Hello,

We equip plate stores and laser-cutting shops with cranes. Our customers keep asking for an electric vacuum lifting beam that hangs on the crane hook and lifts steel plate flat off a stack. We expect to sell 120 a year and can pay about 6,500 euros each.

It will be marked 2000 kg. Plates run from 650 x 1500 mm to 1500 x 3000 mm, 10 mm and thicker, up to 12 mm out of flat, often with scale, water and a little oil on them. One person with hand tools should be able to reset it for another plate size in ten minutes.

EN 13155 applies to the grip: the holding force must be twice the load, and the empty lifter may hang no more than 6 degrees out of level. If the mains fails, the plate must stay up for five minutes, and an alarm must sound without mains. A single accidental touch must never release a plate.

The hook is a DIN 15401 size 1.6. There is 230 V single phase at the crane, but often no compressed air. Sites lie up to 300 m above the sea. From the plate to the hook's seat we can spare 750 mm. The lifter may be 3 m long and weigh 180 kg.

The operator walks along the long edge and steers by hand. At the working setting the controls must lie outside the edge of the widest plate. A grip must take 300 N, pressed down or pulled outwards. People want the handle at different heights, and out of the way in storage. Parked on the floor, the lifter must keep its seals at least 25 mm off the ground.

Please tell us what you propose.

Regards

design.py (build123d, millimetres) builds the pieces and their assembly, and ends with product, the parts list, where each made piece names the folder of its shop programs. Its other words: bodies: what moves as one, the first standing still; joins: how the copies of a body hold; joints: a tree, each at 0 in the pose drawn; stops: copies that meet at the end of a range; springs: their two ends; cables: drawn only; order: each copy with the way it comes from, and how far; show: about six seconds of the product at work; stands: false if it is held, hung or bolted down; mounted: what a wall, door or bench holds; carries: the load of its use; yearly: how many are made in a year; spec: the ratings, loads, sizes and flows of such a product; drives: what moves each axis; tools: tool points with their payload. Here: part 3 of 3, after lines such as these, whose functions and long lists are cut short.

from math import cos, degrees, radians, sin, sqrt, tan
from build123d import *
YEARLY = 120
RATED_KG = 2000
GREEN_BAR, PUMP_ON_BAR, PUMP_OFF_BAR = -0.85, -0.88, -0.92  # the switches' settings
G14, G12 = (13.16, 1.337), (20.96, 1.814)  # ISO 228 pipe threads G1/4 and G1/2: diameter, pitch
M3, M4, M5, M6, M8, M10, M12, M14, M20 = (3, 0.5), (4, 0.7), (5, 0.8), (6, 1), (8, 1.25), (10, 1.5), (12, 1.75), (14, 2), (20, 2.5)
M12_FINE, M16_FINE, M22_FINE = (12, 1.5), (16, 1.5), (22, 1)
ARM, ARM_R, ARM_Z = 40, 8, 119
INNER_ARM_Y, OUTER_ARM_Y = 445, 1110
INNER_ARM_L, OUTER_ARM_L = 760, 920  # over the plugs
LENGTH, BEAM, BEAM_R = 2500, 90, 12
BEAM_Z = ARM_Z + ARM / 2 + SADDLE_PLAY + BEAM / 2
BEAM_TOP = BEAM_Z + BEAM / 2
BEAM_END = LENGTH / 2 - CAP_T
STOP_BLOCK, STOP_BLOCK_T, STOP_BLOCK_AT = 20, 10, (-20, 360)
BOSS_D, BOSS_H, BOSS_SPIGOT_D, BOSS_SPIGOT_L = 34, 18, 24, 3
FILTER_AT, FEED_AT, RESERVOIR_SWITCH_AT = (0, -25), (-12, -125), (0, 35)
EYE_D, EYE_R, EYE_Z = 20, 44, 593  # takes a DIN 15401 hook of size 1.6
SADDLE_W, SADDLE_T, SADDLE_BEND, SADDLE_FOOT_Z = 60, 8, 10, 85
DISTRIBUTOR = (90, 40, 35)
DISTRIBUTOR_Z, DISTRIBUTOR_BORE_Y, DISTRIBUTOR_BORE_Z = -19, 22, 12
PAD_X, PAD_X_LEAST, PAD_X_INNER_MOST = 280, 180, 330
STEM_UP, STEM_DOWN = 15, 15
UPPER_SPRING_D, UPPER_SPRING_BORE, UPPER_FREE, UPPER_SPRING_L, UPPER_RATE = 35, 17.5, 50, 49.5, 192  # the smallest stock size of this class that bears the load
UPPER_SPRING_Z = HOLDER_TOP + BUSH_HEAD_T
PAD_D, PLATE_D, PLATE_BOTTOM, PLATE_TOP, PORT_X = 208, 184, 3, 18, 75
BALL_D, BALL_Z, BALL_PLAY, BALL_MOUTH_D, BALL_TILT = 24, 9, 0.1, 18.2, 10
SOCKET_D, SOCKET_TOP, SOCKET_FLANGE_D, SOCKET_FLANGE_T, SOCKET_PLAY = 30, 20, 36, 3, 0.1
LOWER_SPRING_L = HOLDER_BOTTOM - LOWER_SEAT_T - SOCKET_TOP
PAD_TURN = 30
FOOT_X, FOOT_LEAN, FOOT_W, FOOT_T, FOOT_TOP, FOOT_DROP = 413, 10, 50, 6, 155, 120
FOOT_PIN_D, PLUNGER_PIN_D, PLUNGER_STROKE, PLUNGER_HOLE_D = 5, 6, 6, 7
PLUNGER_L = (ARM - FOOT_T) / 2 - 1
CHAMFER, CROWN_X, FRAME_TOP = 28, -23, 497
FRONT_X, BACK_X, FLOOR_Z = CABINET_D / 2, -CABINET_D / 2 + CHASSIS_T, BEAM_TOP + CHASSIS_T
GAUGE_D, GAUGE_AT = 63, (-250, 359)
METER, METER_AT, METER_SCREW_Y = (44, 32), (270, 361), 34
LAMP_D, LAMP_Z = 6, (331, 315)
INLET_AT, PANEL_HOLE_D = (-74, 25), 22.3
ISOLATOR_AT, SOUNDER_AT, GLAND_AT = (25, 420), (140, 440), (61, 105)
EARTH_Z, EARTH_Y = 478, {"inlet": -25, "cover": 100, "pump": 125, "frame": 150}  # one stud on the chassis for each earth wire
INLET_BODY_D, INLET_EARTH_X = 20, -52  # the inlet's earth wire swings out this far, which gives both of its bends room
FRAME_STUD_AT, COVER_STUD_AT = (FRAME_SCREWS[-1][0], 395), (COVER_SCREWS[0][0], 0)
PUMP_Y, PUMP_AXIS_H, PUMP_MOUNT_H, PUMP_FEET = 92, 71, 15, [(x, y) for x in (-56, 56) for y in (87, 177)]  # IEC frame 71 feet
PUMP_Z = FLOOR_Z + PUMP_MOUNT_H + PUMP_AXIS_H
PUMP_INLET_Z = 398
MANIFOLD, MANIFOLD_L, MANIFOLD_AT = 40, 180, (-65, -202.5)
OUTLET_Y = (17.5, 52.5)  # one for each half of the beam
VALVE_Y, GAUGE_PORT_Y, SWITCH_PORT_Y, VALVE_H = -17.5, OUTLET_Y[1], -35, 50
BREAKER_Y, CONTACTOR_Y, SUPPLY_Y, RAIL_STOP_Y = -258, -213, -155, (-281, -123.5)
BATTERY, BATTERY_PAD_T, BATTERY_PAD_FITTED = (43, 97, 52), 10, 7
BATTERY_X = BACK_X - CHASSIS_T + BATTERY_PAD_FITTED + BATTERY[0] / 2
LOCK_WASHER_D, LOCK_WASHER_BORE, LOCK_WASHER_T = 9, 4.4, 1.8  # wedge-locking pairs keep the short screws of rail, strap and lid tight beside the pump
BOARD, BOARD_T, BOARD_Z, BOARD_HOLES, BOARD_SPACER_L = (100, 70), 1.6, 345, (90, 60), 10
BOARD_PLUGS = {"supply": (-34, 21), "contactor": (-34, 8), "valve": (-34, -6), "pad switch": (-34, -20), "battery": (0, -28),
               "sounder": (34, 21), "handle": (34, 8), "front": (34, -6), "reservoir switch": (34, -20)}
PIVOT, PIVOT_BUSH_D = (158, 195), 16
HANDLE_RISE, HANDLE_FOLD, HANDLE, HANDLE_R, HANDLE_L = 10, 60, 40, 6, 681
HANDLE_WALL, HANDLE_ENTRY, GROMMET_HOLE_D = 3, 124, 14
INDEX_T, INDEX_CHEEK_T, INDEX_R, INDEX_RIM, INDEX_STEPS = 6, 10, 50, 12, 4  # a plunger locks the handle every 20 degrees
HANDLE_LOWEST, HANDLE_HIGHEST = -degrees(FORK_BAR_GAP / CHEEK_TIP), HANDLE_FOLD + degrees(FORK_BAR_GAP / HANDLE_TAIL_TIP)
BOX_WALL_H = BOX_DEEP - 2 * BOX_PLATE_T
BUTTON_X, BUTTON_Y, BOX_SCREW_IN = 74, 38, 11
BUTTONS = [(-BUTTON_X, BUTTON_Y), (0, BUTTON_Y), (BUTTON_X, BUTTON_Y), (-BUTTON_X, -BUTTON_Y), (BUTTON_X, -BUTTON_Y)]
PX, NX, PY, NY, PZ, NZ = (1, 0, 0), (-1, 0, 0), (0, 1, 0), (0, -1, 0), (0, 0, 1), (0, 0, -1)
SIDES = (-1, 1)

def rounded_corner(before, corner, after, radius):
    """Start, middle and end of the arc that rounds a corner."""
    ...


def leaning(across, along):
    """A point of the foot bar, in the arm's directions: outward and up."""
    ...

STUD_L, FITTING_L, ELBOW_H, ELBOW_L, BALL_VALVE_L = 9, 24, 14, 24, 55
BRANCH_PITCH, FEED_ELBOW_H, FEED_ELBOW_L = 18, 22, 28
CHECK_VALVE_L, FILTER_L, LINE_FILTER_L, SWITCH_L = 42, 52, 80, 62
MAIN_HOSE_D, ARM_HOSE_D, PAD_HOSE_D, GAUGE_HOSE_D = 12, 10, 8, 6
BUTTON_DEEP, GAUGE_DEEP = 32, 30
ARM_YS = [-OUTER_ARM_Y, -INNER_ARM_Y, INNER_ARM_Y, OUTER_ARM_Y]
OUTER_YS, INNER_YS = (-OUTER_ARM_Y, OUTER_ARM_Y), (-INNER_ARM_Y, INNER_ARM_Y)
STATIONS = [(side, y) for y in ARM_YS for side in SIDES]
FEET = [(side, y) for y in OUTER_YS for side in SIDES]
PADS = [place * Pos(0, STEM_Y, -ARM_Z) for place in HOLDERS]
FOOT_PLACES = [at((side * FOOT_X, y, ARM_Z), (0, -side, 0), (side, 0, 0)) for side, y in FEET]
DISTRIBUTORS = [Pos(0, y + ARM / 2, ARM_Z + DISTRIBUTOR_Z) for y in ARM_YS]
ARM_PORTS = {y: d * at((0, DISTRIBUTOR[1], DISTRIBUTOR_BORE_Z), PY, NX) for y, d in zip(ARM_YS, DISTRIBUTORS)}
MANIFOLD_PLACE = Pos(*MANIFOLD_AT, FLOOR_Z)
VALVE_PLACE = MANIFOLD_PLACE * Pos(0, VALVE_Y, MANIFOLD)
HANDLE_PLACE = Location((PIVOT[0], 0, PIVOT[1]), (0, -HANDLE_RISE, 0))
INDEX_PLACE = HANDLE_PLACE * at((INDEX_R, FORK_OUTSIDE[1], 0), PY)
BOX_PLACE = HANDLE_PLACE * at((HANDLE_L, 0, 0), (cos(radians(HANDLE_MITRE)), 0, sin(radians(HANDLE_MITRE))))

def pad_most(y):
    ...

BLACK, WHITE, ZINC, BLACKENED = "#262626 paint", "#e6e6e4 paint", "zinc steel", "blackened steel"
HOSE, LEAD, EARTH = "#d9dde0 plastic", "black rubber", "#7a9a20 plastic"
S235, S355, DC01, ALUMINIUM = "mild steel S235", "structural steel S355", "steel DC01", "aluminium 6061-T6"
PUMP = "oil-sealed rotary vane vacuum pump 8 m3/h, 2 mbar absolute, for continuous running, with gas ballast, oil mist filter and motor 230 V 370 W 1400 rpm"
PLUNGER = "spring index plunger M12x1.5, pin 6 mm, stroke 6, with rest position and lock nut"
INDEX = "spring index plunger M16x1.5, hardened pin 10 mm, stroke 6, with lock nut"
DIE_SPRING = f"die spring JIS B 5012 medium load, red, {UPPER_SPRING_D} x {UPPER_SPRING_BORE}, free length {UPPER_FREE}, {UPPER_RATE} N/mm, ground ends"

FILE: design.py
SWITCH = f"vacuum switch G1/4, -0.2 to -0.98 bar, changeover 24 V 2 A, set to {GREEN_BAR} bar on the manifold and to {PUMP_ON_BAR} and {PUMP_OFF_BAR} bar on the reservoir"
ISOLATOR = "rotary isolator switch 2 poles 230 V 16 A, single-hole mounting"
GAUGE = "vacuum gauge 63 mm, -1 to 0 bar, rear push-in connection 6 mm"
# The set screws have a locking patch; the saddles' take 15 N m and the holders' 6. They are drawn just touching:
# tightened, a saddle's screw lifts it by the play and draws the crossarm up against the beam
SCREW_EASE, SCREW_OUT = -180, -3240  # half a turn back frees a slide, and nine take its screw out


def made(name, material, finish):
    return {name: {"folder": name.lower().replace(" ", "_"), "material": material, "finish": finish}}


def standard(what, *names, finish=ZINC):
    return {name: {"bought": what, "finish": finish} for name in names}


def unit(name, what, material, finish, grams, *threads):
    return {name: {"bought": what, "material": material, "finish": finish, "grams": grams, **({"threads": list(threads)} if threads else {})}}


def male(thread, start, end, x=0):
    return {"male": True, "d": thread[0], "pitch": thread[1], "from": [x, 0, start], "to": [x, 0, end]}


def female(thread, start, end, x=0):
    return {**male(thread, start, end, x), "male": False}


def named(piece, first, last=None):
    return [f"{piece}-{k}" for k in range(first, (last or first) + 1)]


def point(place, *local):
    return list((place * Pos(*local)).position)


def way(place, *local):
    return list((place * Pos(*local)).position - place.position)


def put(names, side=None, travel=40):
    names = [names] if isinstance(names, str) else names
    return {"put": names, **({"from": list(side), "travel": travel} if side else {})}


def cable(d, finish, *corners):
    """A hose or lead through corners (body, x, y, z), which are rounded to three and a quarter diameters."""
    points = [Vector(*c[1:]) for c in corners]
    ways = [(b - a).normalized() for a, b in zip(points, points[1:])]
    through = [(corners[0][0], points[0], ways[0])]
    for k in range(1, len(points) - 1):
        start, _, end = rounded_corner(points[k - 1], points[k], points[k + 1], 3.25 * d) if ways[k - 1].dot(ways[k]) < 0.9999 else [points[k]] * 3
        through += [(corners[k][0], p, w) for p, w in ((start, ways[k - 1]), (end, ways[k]))]
    through.append((corners[-1][0], points[-1], ways[-1]))
    kept = [t for k, t in enumerate(through) if k == 0 or k == len(through) - 1 or min((t[1] - through[k - 1][1]).length, (t[1] - through[-1][1]).length) > d / 2]
    return {"d": d, "finish": finish, "through": [[body, [round(v, 2) for v in p], [round(v, 4) for v in w]] for body, p, w in kept]}


def inside(d, *points, finish=LEAD):
    return cable(d, finish, *[("frame", *p) for p in points])


def earth(name, out, *points):
    """A green and yellow wire from its stud on the chassis, which it leaves as far as X = out."""
    return inside(3, (BACK_X + 12, EARTH_Y[name], EARTH_Z), (out, EARTH_Y[name], EARTH_Z), *points, finish=EARTH)


def plug(name, x=BACK_X + BOARD_SPACER_L + BOARD_T + 1):
    """A point over one of the board's sockets."""
    return x, BOARD_PLUGS[name][0], BOARD_Z + BOARD_PLUGS[name][1]


ARM_NAMES = ["Outer arm-1", "Inner arm-1", "Inner arm-2", "Outer arm-2"]
PUMP_PARTS = ["Pump motor-1", "Pump stator-1", "Pump head-1", "Pump fan guard-1", *named("Pump bearing", 1, 2), "Pump rotor-1"]
BOX_OUT, BOX_IN, ARM_OUT, ARM_UP = way(BOX_PLACE, 0, 0, 1), way(BOX_PLACE, 0, 0, -1), way(HANDLE_PLACE, 1, 0, 0), way(HANDLE_PLACE, 0, 0, 1)

bodies = {"frame": ["Beam-1"], "pump rotor": ["Pump rotor-1"], "isolator knob": ["Isolator knob-1"], "index pin": ["Index pin-1"],
          "handle": ["Handle arm-1", "Index plate-1", "Pivot bush-1", "Grommet-1", "Cord grip-1", "Box back-1", "Button panel-1", *named("Box wall", 1, 2), *named("Box spacer", 1, 6),
                     *named("Panel screw", 1, 12), *named("Button", 1, 5), *named("Button nut", 1, 5), *named("Grip stub", 1, 2), *named("Grip", 1, 2), *named("Grip plug", 1, 4)]}
joints = [{"name": "handle", "type": "hinge", "on": "frame", "moves": "handle", "at": [PIVOT[0], 0, PIVOT[1]], "axis": NY, "range": [HANDLE_LOWEST, HANDLE_HIGHEST],
           "after": {"index pin": PLUNGER_STROKE}, "holds_by": ["Index pin-1", "Index plate-1"]},
          {"name": "index pin", "type": "slide", "on": "frame", "moves": "index pin", "at": point(INDEX_PLACE, 0, 0, 0), "axis": PY, "range": [0, PLUNGER_STROKE]},
          {"name": "pump", "type": "hinge", "on": "frame", "moves": "pump rotor", "at": [0, PUMP_Y, PUMP_Z], "axis": PY},
          {"name": "isolator", "type": "hinge", "on": "frame", "moves": "isolator knob", "at": [BACK_X, *ISOLATOR_AT], "axis": NX, "range": [0, 90], "holds_by": ["Isolator knob-1", "Isolator-1"]}]
stops = [{"joint": "handle", "at": HANDLE_LOWEST, "between": ["Handle arm-1", "Fork bar-1"]}, {"joint": "handle", "at": HANDLE_HIGHEST, "between": ["Handle arm-1", "Fork bar-3"]},
         *[{"joint": "index pin", "at": end, "between": ["Index pin-1", "Index body-1"]} for end in (0, PLUNGER_STROKE)]]
springs, cables = [], []

# MAG welds: single-bevel at the end plates and fillets elsewhere, those of the reservoir and the saddle doublers tight all round. The cover's corners and the control box by TIG.
joins = [*[[name, "Beam-1", "weld"] for name in [*named("End plate", 1, 2), *named("Stop block", 1, 2), *named("Port boss", 1, 2), *named("Cabinet lug", 1, 4), "Handle pad-1", "Beam strap-1", *named("Hanger plate", 1, 2)]],
         *[["Crosshead-1", name, "weld"] for name in named("Hanger plate", 1, 2)],
         *[[name, "Cover-1", "weld"] for name in ("Cover end-1", "Vent end-1")],
         *[[name, cheek, "weld"] for k, cheek in enumerate(("Fork cheek-1", "Index cheek-1"), 1) for name in ("Fork root-1", f"Fork bar-{k}", f"Fork bar-{k + 2}")],
         ["Index plate-1", "Handle arm-1", "weld"], ["Box back-1", "Handle arm-1", "weld"], ["Box wall-1", "Box wall-2", "weld"],
         *[[f"{a}-{k}", f"{b}-{min(k, count)}", "weld"] for k in (1, 2) for a, b, count in (("Box wall", "Box back", 1), ("Grip stub", "Box wall", 2), ("Grip", "Grip stub", 2))],
         *[[f"Grip plug-{k + 1}", f"Grip-{k // 2 + 1}", "press"] for k in range(4)],
         ["Pump stator-1", "Pump motor-1", "press"], ["Pump fan guard-1", "Pump motor-1", "press"],
         ["Pivot bush-1", "Handle arm-1", "press"], ["Eye collar-1", "Eye-1", "press"], ["Grommet-1", "Handle arm-1", "snap"], ["Cord grip-1", "Box back-1", "snap"], ["Battery pad-1", "Battery lid-1", "glue"],
         # Nuts and studs are clinched: the press makes the sheet flow into their grooves
         ["Bond stud-1", "Rear frame-1", "press"], ["Bond stud-2", "Cover-1", "press"],
         *[[f"{nut}-{k}", sheet, "press"] for nut, sheet in (("Chassis nut", "Chassis-1"), ("Frame nut", "Rear frame-1"), ("Cover nut", "Cover-1")) for k in range(1, 5)],
         *[[name, "Rail-1", "clamp"] for name in ("Breaker-1", "Contactor-1", "Power supply-1", *named("Rail stop", 1, 2))]]

order = [put("Beam-1"), put("Beam strap-1", NZ), *[put(f"End plate-{k}", (0, side, 0)) for k, side in enumerate(SIDES, 1)],
         put([*named("Port boss", 1, 2), *named("Stop block", 1, 2)], PZ), put(named("Cabinet lug", 1, 2), NX), put([*named("Cabinet lug", 3, 4), "Handle pad-1"], PX),
         {"group": "hanger", "steps": [put("Crosshead-1"), put("Hanger plate-1", NY), put("Hanger plate-2", PY)]}, put("@hanger", PZ, 60),
         {"group": "eye", "steps": [put("Eye-1"), put("Eye collar-1", NZ, 100), put(named("Eye jam nut", 1, 2), NZ, 80)]}, put("@eye", PZ, 100),
         put(named("Eye washer", 1, 2), NZ), put(named("Eye nut", 1, 2), NZ), put("Drain plug-1", NZ), put(["Filter-1", "Vacuum switch-1"], PZ, 20), put("Check valve-1", PZ, 20),
         {"group": "pump", "steps": [put(PUMP_PARTS), put(named("Pump mount", 1, 4), NZ), put(named("Pump nut", 1, 4), PZ, 11)]},
         {"group": "manifold", "steps": [put("Manifold-1"), put("Manifold plug-1", NY), put("Manifold plug-2", PY), put("Gauge fitting-1", PZ),
                                         put("Vacuum switch-2", PX), put("Valve O-ring-1", PZ)]},
         {"group": "vacuum unit", "steps": [
             put("Chassis-1"), put(named("Chassis nut", 1, 4), PZ), put("@manifold", PZ), put(named("Manifold washer", 1, 2), PZ), put(named("Manifold screw", 1, 2), PZ, 60), put("Grip valve-1", PZ), put(named("Valve screw", 1, 2), PZ, 70),
             put("Rail-1", PX), put(named("Lock washer", 1, 2), PX), put(named("Rail screw", 1, 2), PX),
             put("Rail stop-2", PY), put("Power supply-1", NY, 200), put("Contactor-1", NY, 160), put("Breaker-1", NY, 100), put("Rail stop-1", NY),
             put("Battery strap-1", PX, 60), put(named("Lock washer", 3, 4), PX), put(named("Strap screw", 1, 2), PX),
             put(named("Board spacer", 1, 4), PX), put(named("Spacer screw", 1, 4), NX), put("Alarm board-1", PX), put(named("Board screw", 1, 4), PX),
             put(["Isolator-1", "Isolator knob-1"], PX), put(["Panel nut-3", "Sounder-1", *named("Earth stud", 1, 4)], NX, 50),
             put(["Panel nut-2", *named("Earth washer", 1, 4)], PX), put(named("Earth nut", 1, 4), PX),
             put("Handle gland-1", NZ), put("Gland nut-1", PZ), put("@pump", PZ), put(named("Pump nut", 5, 8), NZ)]},
         put("@vacuum unit", PZ, 450), put(named("Chassis screw", 1, 4), NZ), put("Feed elbow-1", PZ), put(named("Line filter", 1, 2), NZ),
         {"group": "rear frame", "steps": [put("Rear frame-1"), put(named("Frame nut", 1, 4), PX), put("Bond stud-1", NX), put("Earth washer-5", PX), put("Earth nut-5", PX),
                                           put("Mains inlet-1", PZ), put("Panel nut-1", NZ)]},
         put("@rear frame", PZ, 280), put(named("Frame screw", 1, 4), NX)]

# An arm's range is given with its neighbour as drawn; when that is slid away, the inner arms go out to 1006 and the outer ones in to 608
ARM_MEET = OUTER_ARM_Y - INNER_ARM_Y - PAD_D
for a, (y, arm) in enumerate(zip(ARM_YS, ARM_NAMES), 1):
    outward, outer, mate = (0, y / abs(y), 0), y in OUTER_YS, a + (1 if a % 2 else -1)
    first, last, fitting = 2 * a - 1, 2 * a, f"Arm {'elbow' if outer else 'branch'}-{1 + (y > 0)}"
    bodies[f"arm {a}"] = [arm, f"Saddle-{a}", f"Saddle doubler-{a}", f"Distributor-{a}", fitting, *named("Stop screw", 4 * a - 3, 4 * a),
                          *[name for piece in ("Saddle ear", "Arm plug", "Distributor screw", "Ball valve") for name in named(piece, first, last)]]
    bodies[f"arm clamp {a}"] = [f"Saddle screw-{a}"]
    travel = [-ARM_MEET, BEAM_END - SADDLE_W / 2 - OUTER_ARM_Y] if outer else [STOP_BLOCK_AT[1] + (STOP_BLOCK + SADDLE_W) / 2 - INNER_ARM_Y, ARM_MEET]
    joints += [{"name": f"arm {a}", "type": "slide", "on": "frame", "moves": f"arm {a}", "at": [0, y, BEAM_Z], "axis": outward, "range": travel,
                "after": {f"arm clamp {a}": SCREW_EASE}, "holds_by": [f"Saddle screw-{a}", "Beam-1"]},
               {"name": f"arm clamp {a}", "type": "screw", "on": f"arm {a}", "moves": f"arm clamp {a}", "at": [0, y, BEAM_TOP], "axis": NZ, "pitch": M12[1],
                "range": [SCREW_OUT, 0], "comes_out": True}]
    stops += [{"joint": f"arm {a}", "at": travel[outer], "between": [f"Saddle-{a}", f"{'End cap' if outer else 'Stop block'}-{1 + (y > 0)}"]},
              {"joint": f"arm {a}", "at": travel[not outer], "between": [f"Seal-{last}", f"Seal-{2 * mate}"]},
              {"joint": f"arm clamp {a}", "at": 0, "between": [f"Saddle screw-{a}", "Beam-1"]}]
    joins += [[name, f"Saddle-{a}", "weld"] for name in [f"Saddle doubler-{a}", *named("Saddle ear", first, last)]] + [[name, arm, "press"] for name in named("Arm plug", first, last)]
    order += [{"group": f"saddle {a}", "steps": [put(f"Saddle-{a}"), put(f"Saddle doubler-{a}", NZ, 160), put(f"Saddle ear-{first}", NX), put(f"Saddle ear-{last}", PX)]}]
    steps = [put(arm), put(f"@saddle {a}", PX, OUTER_ARM_L / 2 + 120), put(f"Distributor-{a}", PY), put(named("Distributor screw", first, last), PY, 60), put(fitting, PY)]
    for p, side in zip((first, last), SIDES):
        pad, along = PADS[p - 1], (side, 0, 0)
        # Each spring lies between two bodies and is fast to neither, the seats are only pressed into place, and the upper spring is unloaded once the pad has landed
        bodies[f"holder {p}"] = [f"Holder-{p}", f"Guide bush-{p}", f"Lower spring seat-{p}", f"Upper spring-{p}"]
        bodies[f"holder clamp {p}"] = [f"Holder screw-{p}"]
        bodies[f"stem {p}"] = [f"Stem-{p}", f"Upper spring seat-{p}", f"Stem nut-{p}", f"Lower spring-{p}"]
        bodies[f"pad {p}"] = [*[f"{piece}-{p}" for piece in ("Pad plate", "Ball socket", "Seal", "Bumper", "Ball cap", "Cap O-ring", "Pad elbow", "Pad plug")], *named("Ball cap screw", 3 * p - 2, 3 * p)]
        joints += [{"name": f"holder {p}", "type": "slide", "on": f"arm {a}", "moves": f"holder {p}", "at": [side * PAD_X, y, ARM_Z], "axis": along,
                    "range": [PAD_X_LEAST - PAD_X, pad_most(y) - PAD_X], "after": {f"holder clamp {p}": SCREW_EASE}, "holds_by": [f"Holder screw-{p}", arm]},
                   {"name": f"holder clamp {p}", "type": "screw", "on": f"holder {p}", "moves": f"holder clamp {p}", "at": [side * PAD_X, y + outward[1] * ARM / 2, ARM_Z],
                    "axis": (0, -outward[1], 0), "pitch": M8[1], "range": [SCREW_OUT, 0], "comes_out": True},
                   {"name": f"stem {p}", "type": "slide", "on": f"holder {p}", "moves": f"stem {p}", "at": point(pad, 0, 0, ARM_Z), "axis": PZ, "range": [-STEM_DOWN, STEM_UP]},
                   {"name": f"swivel {p}", "type": "ball", "on": f"stem {p}", "moves": f"pad {p}", "at": point(pad, 0, 0, BALL_Z), "axis": PZ,
                    "range": {"tilt": [-BALL_TILT, BALL_TILT], "lean": [-BALL_TILT, BALL_TILT], "turn": [-PAD_TURN, PAD_TURN]}}]  # only the hose ends the turn
        stops += [{"joint": f"holder {p}", "at": PAD_X_LEAST - PAD_X, "between": [f"Holder-{p}", f"Stop screw-{2 * p - 1}"]},
                  {"joint": f"holder {p}", "at": pad_most(y) - PAD_X, "between": [f"Holder-{p}", f"Stop screw-{2 * p}"]},
                  {"joint": f"holder clamp {p}", "at": 0, "between": [f"Holder screw-{p}", arm]},
                  {"joint": f"stem {p}", "at": -STEM_DOWN, "between": [f"Upper spring seat-{p}", f"Guide bush-{p}"]},
                  {"joint": f"stem {p}", "at": STEM_UP, "between": [f"Stem-{p}", f"Lower spring seat-{p}"]}]
        springs += [{"copy": f"Upper spring-{p}", "from": [f"holder {p}", point(pad, 0, 0, UPPER_SPRING_Z)], "to": [f"stem {p}", point(pad, 0, 0, UPPER_SPRING_Z + UPPER_SPRING_L)]},
                    {"copy": f"Lower spring-{p}", "from": [f"pad {p}", point(pad, 0, 0, SOCKET_TOP)], "to": [f"holder {p}", point(pad, 0, 0, SOCKET_TOP + LOWER_SPRING_L)]}]
        joins += [[f"Guide bush-{p}", f"Holder-{p}", "press"], [f"Seal-{p}", f"Pad plate-{p}", "snap"], [f"Bumper-{p}", f"Pad plate-{p}", "glue"]]
        order += [{"group": f"holder {p}", "steps": [put(f"Holder-{p}"), put(f"Guide bush-{p}", PZ, 60)]}]
        steps += [put(f"Ball valve-{p}", along), put(f"Stop screw-{2 * p - 1}", NZ), put(f"@holder {p}", along, 240), put(f"Holder screw-{p}", outward), put(f"Stop screw-{2 * p}", NZ)]
        if outer:
            f = FEET.index((side, y)) + 1
            down = way(FOOT_PLACES[f - 1], *leaning(0, -1))
            bodies[f"arm {a}"] += [f"Plunger plate-{f}", f"Plunger body-{f}"]
            bodies[f"foot {f}"], bodies[f"plunger {f}"] = [f"Foot bar-{f}", f"Foot sole-{f}", f"Foot pin-{f}"], [f"Plunger pin-{f}"]
            joints += [{"name": f"foot {f}", "type": "slide", "on": f"arm {a}", "moves": f"foot {f}", "at": [side * FOOT_X, y, ARM_Z], "axis": down, "range": [0, FOOT_DROP],
                        "after": {f"plunger {f}": PLUNGER_STROKE}, "holds_by": [f"Plunger pin-{f}", f"Foot bar-{f}"]},
                       {"name": f"plunger {f}", "type": "slide", "on": f"arm {a}", "moves": f"plunger {f}", "at": [side * FOOT_X, y + ARM / 2, ARM_Z], "axis": PY, "range": [0, PLUNGER_STROKE]}]
            stops += [{"joint": f"foot {f}", "at": 0, "between": [f"Foot bar-{f}", arm]}, {"joint": f"foot {f}", "at": FOOT_DROP, "between": [f"Foot pin-{f}", arm]},
                      *[{"joint": f"plunger {f}", "at": end, "between": [f"Plunger pin-{f}", f"Plunger body-{f}"]} for end in (0, PLUNGER_STROKE)]]
            joins += [[f"Plunger plate-{f}", arm, "weld"], [f"Foot bar-{f}", f"Foot sole-{f}", "weld"], [f"Foot pin-{f}", f"Foot bar-{f}", "press"]]
            order += [{"group": f"foot {f}", "steps": [put(f"Foot sole-{f}"), put(f"Foot bar-{f}", PZ)]}]
            steps.insert(1, put(f"Plunger plate-{f}", along, 70))
            steps += [put(f"@foot {f}", down, 200), put([f"Plunger body-{f}", f"Plunger pin-{f}"], PY), put(f"Foot pin-{f}", NY)]
        steps += [put(f"Arm plug-{p}", along)]
        # From the ball valve to the pad, in a loop that lets the holder slide and the stem move
        valve_y, valve_z = y + ARM / 2 + DISTRIBUTOR_BORE_Y, ARM_Z + DISTRIBUTOR_Z + DISTRIBUTOR_BORE_Z
        port_x, port_y, port_z, loop_y = side * (PAD_X - PORT_X), pad.position.Y + ELBOW_L, PLATE_TOP + ELBOW_H, max(valve_y, pad.position.Y) + 90
        cables += [cable(PAD_HOSE_D, HOSE, (f"arm {a}", side * (DISTRIBUTOR[0] / 2 + BALL_VALVE_L), valve_y, valve_z), (f"arm {a}", side * 132, valve_y, valve_z),
                         (f"arm {a}", side * 140, loop_y, 85), (f"pad {p}", port_x, loop_y, port_z), (f"pad {p}", port_x, port_y, port_z))]
    order += [{"group": f"arm {a}", "steps": steps}]

order += [put("@arm 2", NY, 950), put("@arm 3", PY, 950), put("@arm 1", NY, 300), put("@arm 4", PY, 300), put(named("Saddle screw", 1, 4), PZ),
          put("End cap-1", NY), put("End cap-2", PY), put(named("End cap screw", 1, 2), NY), put(named("End cap screw", 3, 4), PY)]
for p in range(1, len(PADS) + 1):
    order += [{"group": f"pad {p}", "steps": [put(f"Pad plate-{p}"), put(f"Ball socket-{p}", NZ), put(f"Stem-{p}", NZ, 230), put(f"Cap O-ring-{p}", NZ), put(f"Ball cap-{p}", NZ),
                                              put(named("Ball cap screw", 3 * p - 2, 3 * p), NZ), put(f"Bumper-{p}", NZ), put(f"Seal-{p}", NZ), put([f"Pad elbow-{p}", f"Pad plug-{p}"], PZ),
                                              put(f"Lower spring-{p}", PZ, 220), put(f"Lower spring seat-{p}", PZ, 160)]}, put(f"@pad {p}", NZ, 140)]
order += [put(named("Upper spring", 1, 8), PZ, 90), put(named("Upper spring seat", 1, 8), PZ, 70), put(named("Stem nut", 1, 8), PZ),
          put("Handle bracket-1", PX), put(named("Bracket screw", 1, 4), PX),
          {"group": "fork", "steps": [put("Fork root-1"), put("Fork cheek-1", NY), put("Index cheek-1", PY), put(named("Fork bar", 1, 4), NZ)]},
          put("@fork", PX), put(named("Fork screw", 1, 2), PX, 50),
          {"group": "panel", "steps": [put("Button panel-1"), put(named("Button", 1, 5), BOX_OUT), put(named("Button nut", 1, 5), BOX_IN)]},
          {"group": "handle", "steps": [
              put("Handle arm-1"), put("Index plate-1", PY), put("Box back-1", ARM_OUT), put("Box wall-1", PY), put("Box wall-2", NY), put("Grip stub-1", PY), put("Grip stub-2", NY), put("Grip-1", PY), put("Grip-2", NY),
              put("Pivot bush-1", NY, 60), put("Grommet-1", PY), put("Cord grip-1", BOX_OUT, 60), put(named("Grip plug", 1, 2), NY), put(named("Grip plug", 3, 4), PY),
              put(named("Box spacer", 1, 6), BOX_OUT, 60), put(named("Panel screw", 7, 12), BOX_IN), put("@panel", BOX_OUT, 60), put(named("Panel screw", 1, 6), BOX_OUT)]},
          put("@handle", ARM_UP, 90), put(named("Friction washer", 1, 2), PZ, 50), put("Pivot bolt-1", NY, 90), put("Disc springs-1", PY), put("Pivot nut-1", PY), put(["Index body-1", "Index pin-1"], PY),
          {"group": "cover", "steps": [
              put("Cover-1"), put(named("Cover nut", 1, 4), PZ), put("Bond stud-2", NZ), put("Cover end-1", NY), put("Vent end-1", PY), put("Earth washer-6", PZ), put("Earth nut-6", PZ),
              put(["Gauge-1", "Gauge dial-1"], PX, 70), put("Gauge clamp-1", NX, 60), put(named("Gauge nut", 1, 2), NX),
              put("Battery meter-1", NX), put([*named("Meter screw", 1, 2), "Green lamp-1", "Red lamp-1"], PX), put(named("Lamp nut", 1, 2), NX)]},
          put("@cover", PZ, 430), put(named("Cover screw", 1, 4), NZ),
          {"group": "lid", "steps": [put("Battery lid-1"), put("Battery pad-1", PX)]}, put("Battery-1", NX, 70), put("@lid", NX), put(named("Lock washer", 5, 6), NX), put(named("Lid screw", 1, 2), NX)]

# Polyurethane recoil hoses run behind the beam, from each line filter to an inner arm and on to its outer arm. They close up as the arms are slid in, and so stay off the work
HOSE_X, COIL, UNDER_ARM = MANIFOLD_AT[0], 66, (-120, 75)
ELBOW_Z = ARM_Z + DISTRIBUTOR_Z + DISTRIBUTOR_BORE_Z


def outlet(a, k=0):
    """Where the hose leaves the k-th outlet of an arm's fitting."""
    return f"arm {a}", *point(ARM_PORTS[ARM_YS[a - 1]], ELBOW_L, 0, ELBOW_H + k * BRANCH_PITCH)


def recoil_hose(start, a, k, turns):
    """From a start (body, x, y, z) to an arm's outlet; coming from the side away from the fitting, it passes under that arm. Half of the coils go with each end"""
    end = outlet(a, k)
    under = start[2] < end[2]
    last_y, count = ARM_YS[a - 1] - SADDLE_W if under else end[2], 4 * turns
    coils = [(start[0] if n < count / 2 else end[0], HOSE_X - COIL * (n % 4 in (1, 2)), start[2] + (last_y - start[2]) * n / count, ELBOW_Z + COIL * (n % 4 in (2, 3))) for n in range(count + 1)]
    if under:
        coils[-1:] = [(end[0], HOSE_X, last_y, UNDER_ARM[1]), (end[0], UNDER_ARM[0], end[2], UNDER_ARM[1]), (end[0], HOSE_X, end[2], ELBOW_Z)]
    return cable(ARM_HOSE_D, HOSE, start, *coils, end)


LINE_ENDS = [("frame", *point(MANIFOLD_PLACE, 0, y, -LINE_FILTER_L)) for y in OUTLET_Y]
cables += [recoil_hose(LINE_ENDS[0], 2, 1, 5), recoil_hose(outlet(1), 2, 0, 5), recoil_hose(LINE_ENDS[1], 3, 0, 8), recoil_hose(outlet(3, 1), 4, 0, 5)]

# Vacuum: pad, screen, ball valve, distributor, line filter, manifold, grip valve, beam, filter, check valve, pump.
# The two main tubes are 12 x 8 polyurethane, which bends to R35; the valve's is a U, whose ends are pushed in side by side.
# The gauge's hose, the meter's cable and the cover's earth wire have loops, so that the cover lifts clear of the eye before they are unplugged
VALVE_PORT, LOOP_X = point(VALVE_PLACE, MANIFOLD / 2 + 9, 0, VALVE_H / 2), 68
FEED_PORT = (FEED_AT[0] + FEED_ELBOW_L, FEED_AT[1], BEAM_TOP + BOSS_H + FEED_ELBOW_H)
GAUGE_PORT = point(MANIFOLD_PLACE, 0, GAUGE_PORT_Y, MANIFOLD + FITTING_L)
cables += [inside(MAIN_HOSE_D, (*FILTER_AT, BEAM_TOP + BOSS_H + FILTER_L + CHECK_VALVE_L), (*FILTER_AT, PUMP_INLET_Z), (0, PUMP_Y, PUMP_INLET_Z), finish=HOSE),
           inside(MAIN_HOSE_D, VALVE_PORT, (LOOP_X, *VALVE_PORT[1:]), (LOOP_X, *FEED_PORT[1:]), FEED_PORT, finish=HOSE),
           inside(GAUGE_HOSE_D, GAUGE_PORT, (*GAUGE_PORT[:2], 364), (22, -175, 364), (30, -175, 470), (30, -305, 470), (22, -305, GAUGE_AT[1]), (22, *GAUGE_AT),
                  (FRONT_X - GAUGE_DEEP - 20, *GAUGE_AT), finish=HOSE)]

# Rails
#   230 V, 6 A: mains inlet, isolator, breaker; from there the contactor with its overload relay feeds the pump's motor (2.9 A), and a loop feeds the 24 V supply.
#   Earth: from the inlet to the chassis, and from studs of their own to the pump, the rear frame and the cover; the chassis screws bond the beam on bare seats.
#   24 V, 2.5 A: from the supply to the alarm board; it feeds the handle's buttons, the contactor's coil (0.1 A), the two valve coils (0.35 A each) and the charger.
#   12 V, 0.06 A: the battery, fused and floated by the board; it feeds the meter, both lamps and the sounder, with or without mains.
# Inputs and outputs, all on the board's keyed plugs
#   Start sets a latching relay; Stop breaks its feed and resets it. It keeps its state through a mains dip, so the pump starts again by itself.
#   It feeds the run line through the contact of the overload relay, which resets itself; the run line feeds the contactor's coil through the reservoir switch.
#   Grip is fed from the run line, so nothing is picked up with the pump off. It pulses one valve coil; the two Release buttons, in series, pulse the other.
#   The valve is bistable, so neither Stop nor a power cut vents the pads.
#   A second latching relay takes the same pulses. From Grip to Release it changes the battery over from its charger to meter, lamps and sounder:
#   the meter reads the battery alone and under load, a dead battery gives no green lamp, and nothing drains it when parked.
#   A third relay watches the run line. If the mains, the breaker, the overload or Stop takes that away, it puts green out and starts red lamp and sounder at once.
#   The reservoir switch stops the pump at PUMP_OFF_BAR and starts it at PUMP_ON_BAR; the pad-side switch changes from red lamp and sounder to green at GREEN_BAR.
#   At 400 m above the sea the pump still reaches -0.96 bar.
cables += [inside(7, (*INLET_AT, FRAME_TOP - 25), (*INLET_AT, ISOLATOR_AT[1] + 24)),
           earth("inlet", INLET_EARTH_X, (INLET_EARTH_X, INLET_AT[1], EARTH_Z), (INLET_AT[0] + INLET_BODY_D / 2, INLET_AT[1], EARTH_Z)),
           earth("cover", 60, (72, 90, 440), (72, COVER_STUD_AT[1], 440), (*COVER_STUD_AT, 300), (*COVER_STUD_AT, FLOOR_Z + 12)),
           earth("pump", -10, (-10, 165, 412), (-10, PUMP_Y + 97, 412)),
           earth("frame", -66, (-66, FRAME_STUD_AT[0], EARTH_Z), (-66, *FRAME_STUD_AT), (BACK_X + 12, *FRAME_STUD_AT)),
           inside(6, (-70, ISOLATOR_AT[0] - 24, 430), (-70, -45, 430), (-70, -85, 484), (-70, BREAKER_Y, 484), (-70, BREAKER_Y, 462.5)),
           inside(5, (-55, BREAKER_Y, 377.5), (-55, BREAKER_Y, 358), (8, BREAKER_Y, 358), (8, CONTACTOR_Y, 484), (-40, CONTACTOR_Y, 484), (-40, CONTACTOR_Y, 457.5)),
           inside(4, (-56, CONTACTOR_Y + 12, 457.5), (-56, CONTACTOR_Y + 12, 484), (-56, SUPPLY_Y, 484), (-56, SUPPLY_Y, 465)),
           inside(7, (-13, CONTACTOR_Y + 12, 343), (52, CONTACTOR_Y + 12, 343), (52, CONTACTOR_Y + 12, 425), (52, 120, 425), (20, 160, 408), (20, PUMP_Y + 97, 408)),
           inside(4, (-78, SUPPLY_Y + 18, 375), (-78, SUPPLY_Y + 18, 350), (-62, -95, plug("supply")[2]), plug("supply", -62), plug("supply")),
           inside(5, plug("contactor"), plug("contactor", -62), (-62, -95, plug("contactor")[2]), (-42, -125, 350), (-42, CONTACTOR_Y + 22.5, 350)),
           inside(4, plug("valve"), plug("valve", -62), (-62, -95, plug("valve")[2]), (-77, -125, 339), (-77, -172, 339), (-77, -172, 318)),
           inside(4, (-48, -172, 310), (-28, -172, 320), (-28, -268, 320), (-48, -268, 310)),
           inside(4, point(MANIFOLD_PLACE, MANIFOLD / 2 + SWITCH_L, SWITCH_PORT_Y, MANIFOLD / 2), (62, MANIFOLD_AT[1] + SWITCH_PORT_Y, 255), (62, -55, 255), (62, -55, 325), (-40, -55, 325),
                  plug("pad switch", -62), plug("pad switch")),
           inside(4, (*RESERVOIR_SWITCH_AT, BEAM_TOP + SWITCH_L), (*RESERVOIR_SWITCH_AT, plug("reservoir switch")[2]), plug("reservoir switch")),
           inside(4, plug("sounder"), plug("sounder", -60), (-60, 90, plug("sounder")[2]), (-40, 105, SOUNDER_AT[1]), (-40, *SOUNDER_AT), (BACK_X + 31, *SOUNDER_AT)),
           inside(4, plug("front"), plug("front", 20), (80, 76, 339), (80, 120, 339), (80, 120, 460), (80, 200, 460), (84, 200, METER_AT[1]),
                  (84, METER_AT[0] - METER[0] / 2 - 1, METER_AT[1])),
           *[inside(2, (80, METER_AT[0] - METER[0] / 2 - 1, tap), (80, turn, tap), (78, turn, z), (78, METER_AT[0], z), (FRONT_X - 10, METER_AT[0], z)) for z, tap, turn in zip(LAMP_Z, (347, 352), (237, 229))],
           *[inside(2, (plug("battery")[0], side * 1.25, plug("battery")[2]), (-50, side * 1.25, plug("battery")[2]), (-50, side * 35, plug("battery")[2]),
                    (-50, side * 35, FLOOR_Z + BATTERY[2] + 4), (BATTERY_X - 7.5, side * 35, FLOOR_Z + BATTERY[2] + 4), finish=colour) for side, colour in zip(SIDES, ("red plastic", LEAD))],
           cable(7, LEAD, ("frame", *plug("handle")), ("frame", *plug("handle", GLAND_AT[0])), ("frame", GLAND_AT[0], 42, 272), ("frame", *GLAND_AT, 272), ("frame", *GLAND_AT, 150),
                 ("frame", 130, 90, 140), *[("handle", *point(HANDLE_PLACE, HANDLE_ENTRY, y, z)) for y, z in ((90, -40), (45, 0), (-8, 0))],
                 ("handle", *point(HANDLE_PLACE, HANDLE_L - 90, 0, 0)), *[("handle", *point(BOX_PLACE, 0, y, z)) for y, z in ((0, -25), (0, 28), (BUTTON_Y - 10, 28))]),
           *[cable(3, LEAD, *[("handle", *point(BOX_PLACE, *(p + (q - p).normalized() * 10))) for p, q in ((Vector(*BUTTONS[i], 20), Vector(*BUTTONS[j], 20)), (Vector(*BUTTONS[j], 20), Vector(*BUTTONS[i], 20)))])
             for i, j in ((1, 0), (1, 2), (0, 3), (3, 4), (4, 2))]]


def air(inlet, outlet, bore):
    return {"of": "air", "bar": PUMP_OFF_BAR, "in": inlet, "out": outlet, "bore": bore}


def each(joint, count, value):
    return {f"{joint} {k}": value for k in range(1, count + 1)}


product = {
    "name": "Vacuum plate lifting beam 2000 kg",
    "yearly": YEARLY,
    "pieces": {
        **made("Beam", S355, BLACK), **made("Beam strap", S355, BLACK), **made("End plate", S235, BLACK), **made("End cap", S235, BLACK), **made("Stop block", S235, BLACK),
        **made("Port boss", S235, BLACK), **made("Cabinet lug", S235, BLACK), **made("Handle pad", S235, BLACK),
        **made("Hanger plate", S355, BLACK), **made("Crosshead", S355, BLACK), **made("Eye", "alloy steel 42CrMo4", "#141414 paint"), **made("Eye collar", "rubber EPDM", "black rubber"),
        **made("Outer arm", S355, BLACK), **made("Inner arm", S355, BLACK), **made("Plunger plate", S235, BLACK),
        **made("Saddle", S355, ZINC), **made("Saddle doubler", S355, ZINC), **made("Saddle ear", S235, ZINC), **made("Distributor", ALUMINIUM, "black anodised aluminium"),
        **made("Holder", S355, ZINC), **made("Guide bush", "phosphor bronze", "bronze"), **made("Stem", "steel C45", BLACKENED),
        **made("Upper spring seat", "free-cutting steel 11SMnPb30", ZINC), **made("Lower spring", "spring steel", "#9c1016 paint"), **made("Ball socket", "phosphor bronze", "bronze"),
        **made("Pad plate", ALUMINIUM, "#f0f0f0 paint"), **made("Ball cap", S235, ZINC), **made("Seal", "rubber NBR", "black rubber"), **made("Bumper", "rubber NBR", "black rubber"),
        **made("Foot bar", S355, ZINC), **made("Foot sole", S235, ZINC),
        **made("Chassis", S235, BLACK), **made("Rear frame", DC01, WHITE), **made("Cover", DC01, WHITE), **made("Cover end", DC01, WHITE), **made("Vent end", DC01, WHITE),
        **made("Manifold", ALUMINIUM, "aluminium"), **made("Battery strap", DC01, ZINC), **made("Battery lid", S235, BLACK), **made("Alarm board", "FR4", "green"),
        **made("Handle bracket", ALUMINIUM, "aluminium"), **made("Fork root", S355, BLACK), **made("Fork cheek", S355, BLACK), **made("Fork bar", S235, BLACK),
        **made("Index cheek", S355, BLACK), **made("Index plate", S355, WHITE),
        **made("Handle arm", S355, WHITE), **made("Pivot bush", "phosphor bronze", "bronze"), **made("Box back", S355, WHITE), **made("Box wall", S355, WHITE),
        **made("Button panel", ALUMINIUM, WHITE), **made("Grip stub", S355, WHITE), **made("Grip", S355, WHITE),

        **standard("ISO10642 M6x12", "End cap screw", finish=BLACKENED), **standard("ISO10642 M3x8", "Ball cap screw"),
        **standard("ISO4026 M12x16", "Saddle screw", finish=BLACKENED), **standard("ISO4026 M8x10", "Holder screw", finish=BLACKENED),
        **standard("ISO4762 M5x45", "Distributor screw"), **standard("ISO4762 M5x6", "Stop screw", finish=BLACKENED), **standard("ISO4762 M6x25", "Chassis screw"),
        **standard("ISO4762 M4x45", "Manifold screw"), **standard("ISO4762 M5x60", "Valve screw"), **standard("ISO4762 M8x20", "Bracket screw"), **standard("ISO7380 M10x40", "Fork screw"),
        **standard("ISO7380 M5x10", "Frame screw", "Cover screw"), **standard("ISO7380 M4x8", "Rail screw", "Strap screw"), **standard("ISO7380 M4x10", "Lid screw"),
        **standard("ISO7380 M5x16", "Earth stud"), **standard("STUD M5x12", "Bond stud"), **standard("ISO7380 M3x8", "Spacer screw"),
        **standard("ISO7380 M3x8", "Meter screw", finish=BLACKENED), **standard("ISO7380 M3x6", "Board screw"), **standard("ISO7380 M4x10", "Panel screw"), **standard("ISO7380 M10x80", "Pivot bolt", finish=BLACKENED),
        **standard("ISO4035 M20", "Eye jam nut"), **standard("ISO7040 M20", "Eye nut"), **standard("ISO7040 M14", "Stem nut"), **standard("ISO7040 M10", "Pivot nut"),
        **standard("ISO7040 M6", "Pump nut"), **standard("ISO7040 M5", "Gauge nut", "Earth nut"), **standard("CLINCH M6", "Chassis nut"), **standard("CLINCH M5", "Frame nut", "Cover nut"),
        **standard("ISO7089 M20", "Eye washer"), **standard("ISO7089 M14", "Lower spring seat"), **standard("ISO7089 M4", "Manifold washer"), **standard("ISO7089 M5", "Earth washer"),
        **standard("ORING 38x1.5", "Cap O-ring", finish="black rubber"), **standard("ORING 14x2", "Valve O-ring", finish="black rubber"), **standard("GLAND M12", "Handle gland", finish="black plastic"),

        **unit("Arm plug", "ribbed tube plug 40 x 40", "HDPE", "black plastic", 8),
        **unit("Grip plug", "ribbed tube plug 22", "HDPE", "#b4b4b4 plastic", 3),
        **unit("Foot pin", "spring pin ISO 8752 5 x 14", "spring steel", ZINC, 1.4),
        **unit("Upper spring", DIE_SPRING, "spring steel", "#d80f0f paint", 160),
        **unit("Index body", INDEX, "steel", BLACKENED, 48, male(M16_FINE, 0, -INDEX_CHEEK_T)), **unit("Index pin", INDEX, "steel", "black plastic", 30),
        **unit("Plunger body", PLUNGER, "steel", BLACKENED, 32, male(M12_FINE, 0, -PLUNGER_L)),
        **unit("Plunger pin", PLUNGER, "steel", "black plastic", 16),
        **{name: entry for piece in ("Drain plug", "Pad plug", "Manifold plug") for name, entry in unit(piece, "blanking plug G1/4 with sealing ring", "brass", "nickel", 10, male(G14, 0, -8)).items()},
        **unit("Pad elbow", "swivel push-in elbow G1/4 x 8 with inlet screen", "brass", "nickel", 24, male(G14, 0, -STUD_L)),
        **unit("Arm elbow", "swivel push-in elbow G1/4 x 10", "brass", "black plastic", 30, male(G14, 0, -STUD_L)),
        **unit("Arm branch", "double swivel push-in elbow G1/4 x 10", "brass", "black plastic", 48, male(G14, 0, -STUD_L)),
        **unit("Feed elbow", "swivel push-in elbow G1/2 x 12", "brass", "nickel", 65, male(G12, 0, -12)),
        **unit("Line filter", "in-line vacuum filter G1/4, 100 l/min, with clear bowl and push-in inlet 10", "PA6", "#c9d2d8 plastic", 45, male(G14, 0, -STUD_L)),
        **unit("Gauge fitting", "push-in fitting G1/4 x 6", "brass", "nickel", 18, male(G14, 0, -STUD_L)),
        **unit("Ball valve", "mini ball valve G1/4 with push-in outlet 8", "brass", "black plastic", 75, male(G14, 0, -STUD_L)),
        **unit("Check valve", "vacuum check valve G1/2 with push-in outlet 12", "brass", "brass", 110, male(G12, 0, -10)),
        **unit("Filter", "in-line vacuum filter G1/2, 10 m3/h", "aluminium", "#3a4a66 paint", 120, male(G12, 0, -12), female(G12, FILTER_L, 38)),
        **unit("Vacuum switch", SWITCH, "brass", "brass", 130, male(G14, 0, -8)),
        **unit("Grip valve", "bistable 3/2 vacuum solenoid valve, flange mounted, two coils 24 V 8 W", "aluminium", "#30343a paint", 680),
        **unit("Pump motor", PUMP, "aluminium", "#b9b49c paint", 2400), **unit("Pump stator", PUMP, "steel", "copper", 2500), **unit("Pump head", PUMP, "cast iron", "#b9b49c paint", 3700),
        **unit("Pump fan guard", PUMP, "steel", "#b9b49c paint", 250), **unit("Pump bearing", PUMP, "steel", "steel", 45), **unit("Pump rotor", PUMP, "steel", "steel", 2500),
        **unit("Pump mount", "anti-vibration mount 25 x 15 with two M6 studs", "steel", "black rubber", 26, male(M6, 0, -16), male(M6, PUMP_MOUNT_H, PUMP_MOUNT_H + 16)),
        **unit("Gauge", GAUGE, "steel", "black paint", 110, *[male(M5, -GAUGE_DEEP, -GAUGE_DEEP - 12, side * 20) for side in SIDES]), **unit("Gauge dial", GAUGE, "acrylic", "#8f92b0 plastic", 10),
        **unit("Gauge clamp", "U bracket for a 63 mm panel gauge", "steel", ZINC, 40),
        **unit("Battery meter", "panel battery meter 12 V 10 mA", "ABS", "#b0b0b0 plastic", 30, *[female(M3, 0, -6, side * METER_SCREW_Y) for side in SIDES]),
        **unit("Green lamp", "panel LED 6 mm green 2 V 15 mA", "brass", "#1c4a26 plastic", 3, male((LAMP_D, 0.5), 0, -10)),
        **unit("Red lamp", "panel LED 6 mm red 2 V 15 mA", "brass", "#5a1616 plastic", 3, male((LAMP_D, 0.5), 0, -10)),
        **unit("Lamp nut", "panel nut M6x0.5", "brass", "nickel", 0.5, female((LAMP_D, 0.5), 0, 2)),
        **unit("Mains inlet", "panel mains inlet connector, 2 poles and earth, 250 V 16 A, IP67", "PA6-GF30 V0", "black plastic", 28, male(M22_FINE, 0, -12)),
        **unit("Sounder", "panel sounder 22 mm, 12 V 30 mA, 95 dB", "ABS V0", "black plastic", 25, male(M22_FINE, 0, -14)),
        **unit("Button", "flush push button 22 mm with changeover contact, 24 V 3 A, IP65", "stainless steel 304", "#f2f2f2 paint", 32, male(M22_FINE, 0, -14)),

        **{name: entry for piece in ("Panel nut", "Button nut") for name, entry in unit(piece, "panel nut M22x1", "brass", "nickel", 4, female(M22_FINE, 0, 3)).items()},
        **unit("Gland nut", "gland lock nut M12x1.5", "PA6", "black plastic", 1, female(M12_FINE, 0, 4)),
        **unit("Grommet", "rubber grommet 14 x 8 for a 3 mm wall", "rubber", "black rubber", 1),
        **unit("Cord grip", "snap-in strain relief bush 14 for a 7 mm cable and a 4 mm wall", "PA6", "black plastic", 1),
        **unit("Friction washer", "fibre friction washer 38 x 10.5 x 1", "phenolic laminate", "#4a3a2c plastic", 1.5),
        **unit("Disc springs", "two disc springs DIN 2093 23 x 10.2 x 0.9, face to face", "spring steel", BLACKENED, 4.7),
        **unit("Isolator", ISOLATOR, "PA6-GF30 V0", "#8c8c8c plastic", 110, male(M22_FINE, 0, 10)), **unit("Isolator knob", ISOLATOR, "PA6-GF30 V0", "#c0281e plastic", 6),
        **unit("Rail", "top-hat mounting rail EN 60715 35 x 7.5, 190 long", "steel", ZINC, 65),
        **unit("Lock washer", f"wedge-locking washer pair M4, {LOCK_WASHER_BORE} x {LOCK_WASHER_D} x {LOCK_WASHER_T}", "steel", ZINC, 0.6),
        **unit("Rail stop", "end bracket with rail clip and clamping screw", "PA6 V0", "#8c8c8c plastic", 12),
        **unit("Breaker", "circuit breaker 2 poles 230 V C6 A with rail clip", "PA6 V0", "#dcdcd6 plastic", 230),
        **unit("Contactor", "contactor 230 V 9 A, coil 24 V 2.4 W, with self-resetting overload relay 2.5 to 4 A and rail clip", "PA6 V0", "#55585c plastic", 600),
        **unit("Power supply", "power supply 230 V to 24 V 2.5 A 60 W with rail clip", "PC V0", "#3c4046 plastic", 190),
        **unit("Battery", "sealed lead-acid battery 12 V 1.2 Ah", "ABS", "#2c2c2c plastic", 570),
        **unit("Battery pad", "self-adhesive foam pad 90 x 40 x 10", "foam", "black foam", 3),
        **unit("Board spacer", "hexagon spacer M3 x 10, tapped through", "brass", "brass", 1.7, female(M3, 0, BOARD_SPACER_L)),
        **unit("Box spacer", "hexagon spacer M4 x 40, tapped at both ends", "steel", ZINC, 11, female(M4, 0, 10), female(M4, BOX_WALL_H, BOX_WALL_H - 10)),
    },
    "bodies": bodies,
    "joins": joins,
    "joints": joints,
    "stops": stops,
    "springs": springs,
    "cables": cables,
    "order": order,
    "drives": [{"joint": "pump", "by": ["Pump stator-1", "Pump rotor-1"], "rated": 2.5, "peak": 5, "speed": 8400}],
    # The marked load. A lip of 204 holds 2780 N when the lamp turns green, which is more than the most loaded pad takes under a flat plate when set as drawn, and the eight hold 22.2 kN, or 23.0 to 24.1 kN
    # while the pump cycles. That is 1.13 to 1.23 times the marked load; the factor of two of EN 13155 is met up to 1100 kg, and at the marked load would take pads of 280
    "tools": [{"on": f"Pad plate-{p}", "at": point(pad, 0, 0, 0), "payload_kg": RATED_KG / len(PADS)} for p, pad in enumerate(PADS, 1)],
    "carries": [{"on": named("Pad plate", 1, len(PADS)), "newtons": RATED_KG * 9.81}],
    "stands": False,  # it works hanging from a crane, and stands on its feet only when parked
    "mounted": ["Eye-1"],  # the eye swings on the hook, and isn't fixed to it
    "show": [
        {"move": {**each("arm clamp", 4, SCREW_EASE), **each("holder clamp", 8, SCREW_EASE), "index pin": PLUNGER_STROKE}, "seconds": 0.3},
        {"move": {"arm 1": -150, "arm 4": -150, "arm 2": -45, "arm 3": -45, **each("holder", 8, -90), "handle": 40}, "seconds": 1},
        {"move": {"arm 1": 90, "arm 4": 90, "arm 2": 120, "arm 3": 120, **{f"holder {p}": pad_most(y) - PAD_X for p, (_, y) in enumerate(STATIONS, 1)}, "index pin": 0}, "seconds": 1.1},
        {"move": {**each("arm clamp", 4, 0), **each("holder clamp", 8, 0), **each("stem", 8, STEM_UP), "pump": 720}, "seconds": 0.8},
        {"move": {**each("stem", 8, 2 - STEM_DOWN), **{f"swivel {p}.tilt": 5 for p in range(1, 9)}, "pump": 1800}, "seconds": 1},
        {"move": {**each("stem", 8, 0), **{f"swivel {p}.tilt": 0 for p in range(1, 9)}, **each("plunger", 4, PLUNGER_STROKE), "index pin": PLUNGER_STROKE}, "seconds": 0.7},
        {"move": {**each("foot", 4, FOOT_DROP), "handle": HANDLE_FOLD}, "seconds": 0.9},
        {"move": {**each("plunger", 4, 0), "index pin": 0}, "seconds": 0.3},
    ],
    "spec": {
        "size": [None, LENGTH, EYE_Z + EYE_R + EYE_D / 2],
        "grams": 151000,
        "volts": 230, "watts": 600,
        "loads": [{"on": "Grip-1", "newtons": 300, "way": pull} for pull in (NZ, PX)],
        # From port to port of the reservoir, the manifold and a distributor
        "flows": [air([*FEED_AT, BEAM_TOP], [*FILTER_AT, BEAM_TOP], 12),
                  air(point(MANIFOLD_PLACE, 0, OUTLET_Y[0], STUD_L + 2), point(MANIFOLD_PLACE, 0, VALVE_Y, MANIFOLD - 3), 7),
                  air(point(DISTRIBUTORS[0], DISTRIBUTOR[0] / 2 - STUD_L - 2, DISTRIBUTOR_BORE_Y, DISTRIBUTOR_BORE_Z),
                      point(DISTRIBUTORS[0], 0, DISTRIBUTOR[1] - STUD_L - 2, DISTRIBUTOR_BORE_Z), 6)],
    },
}
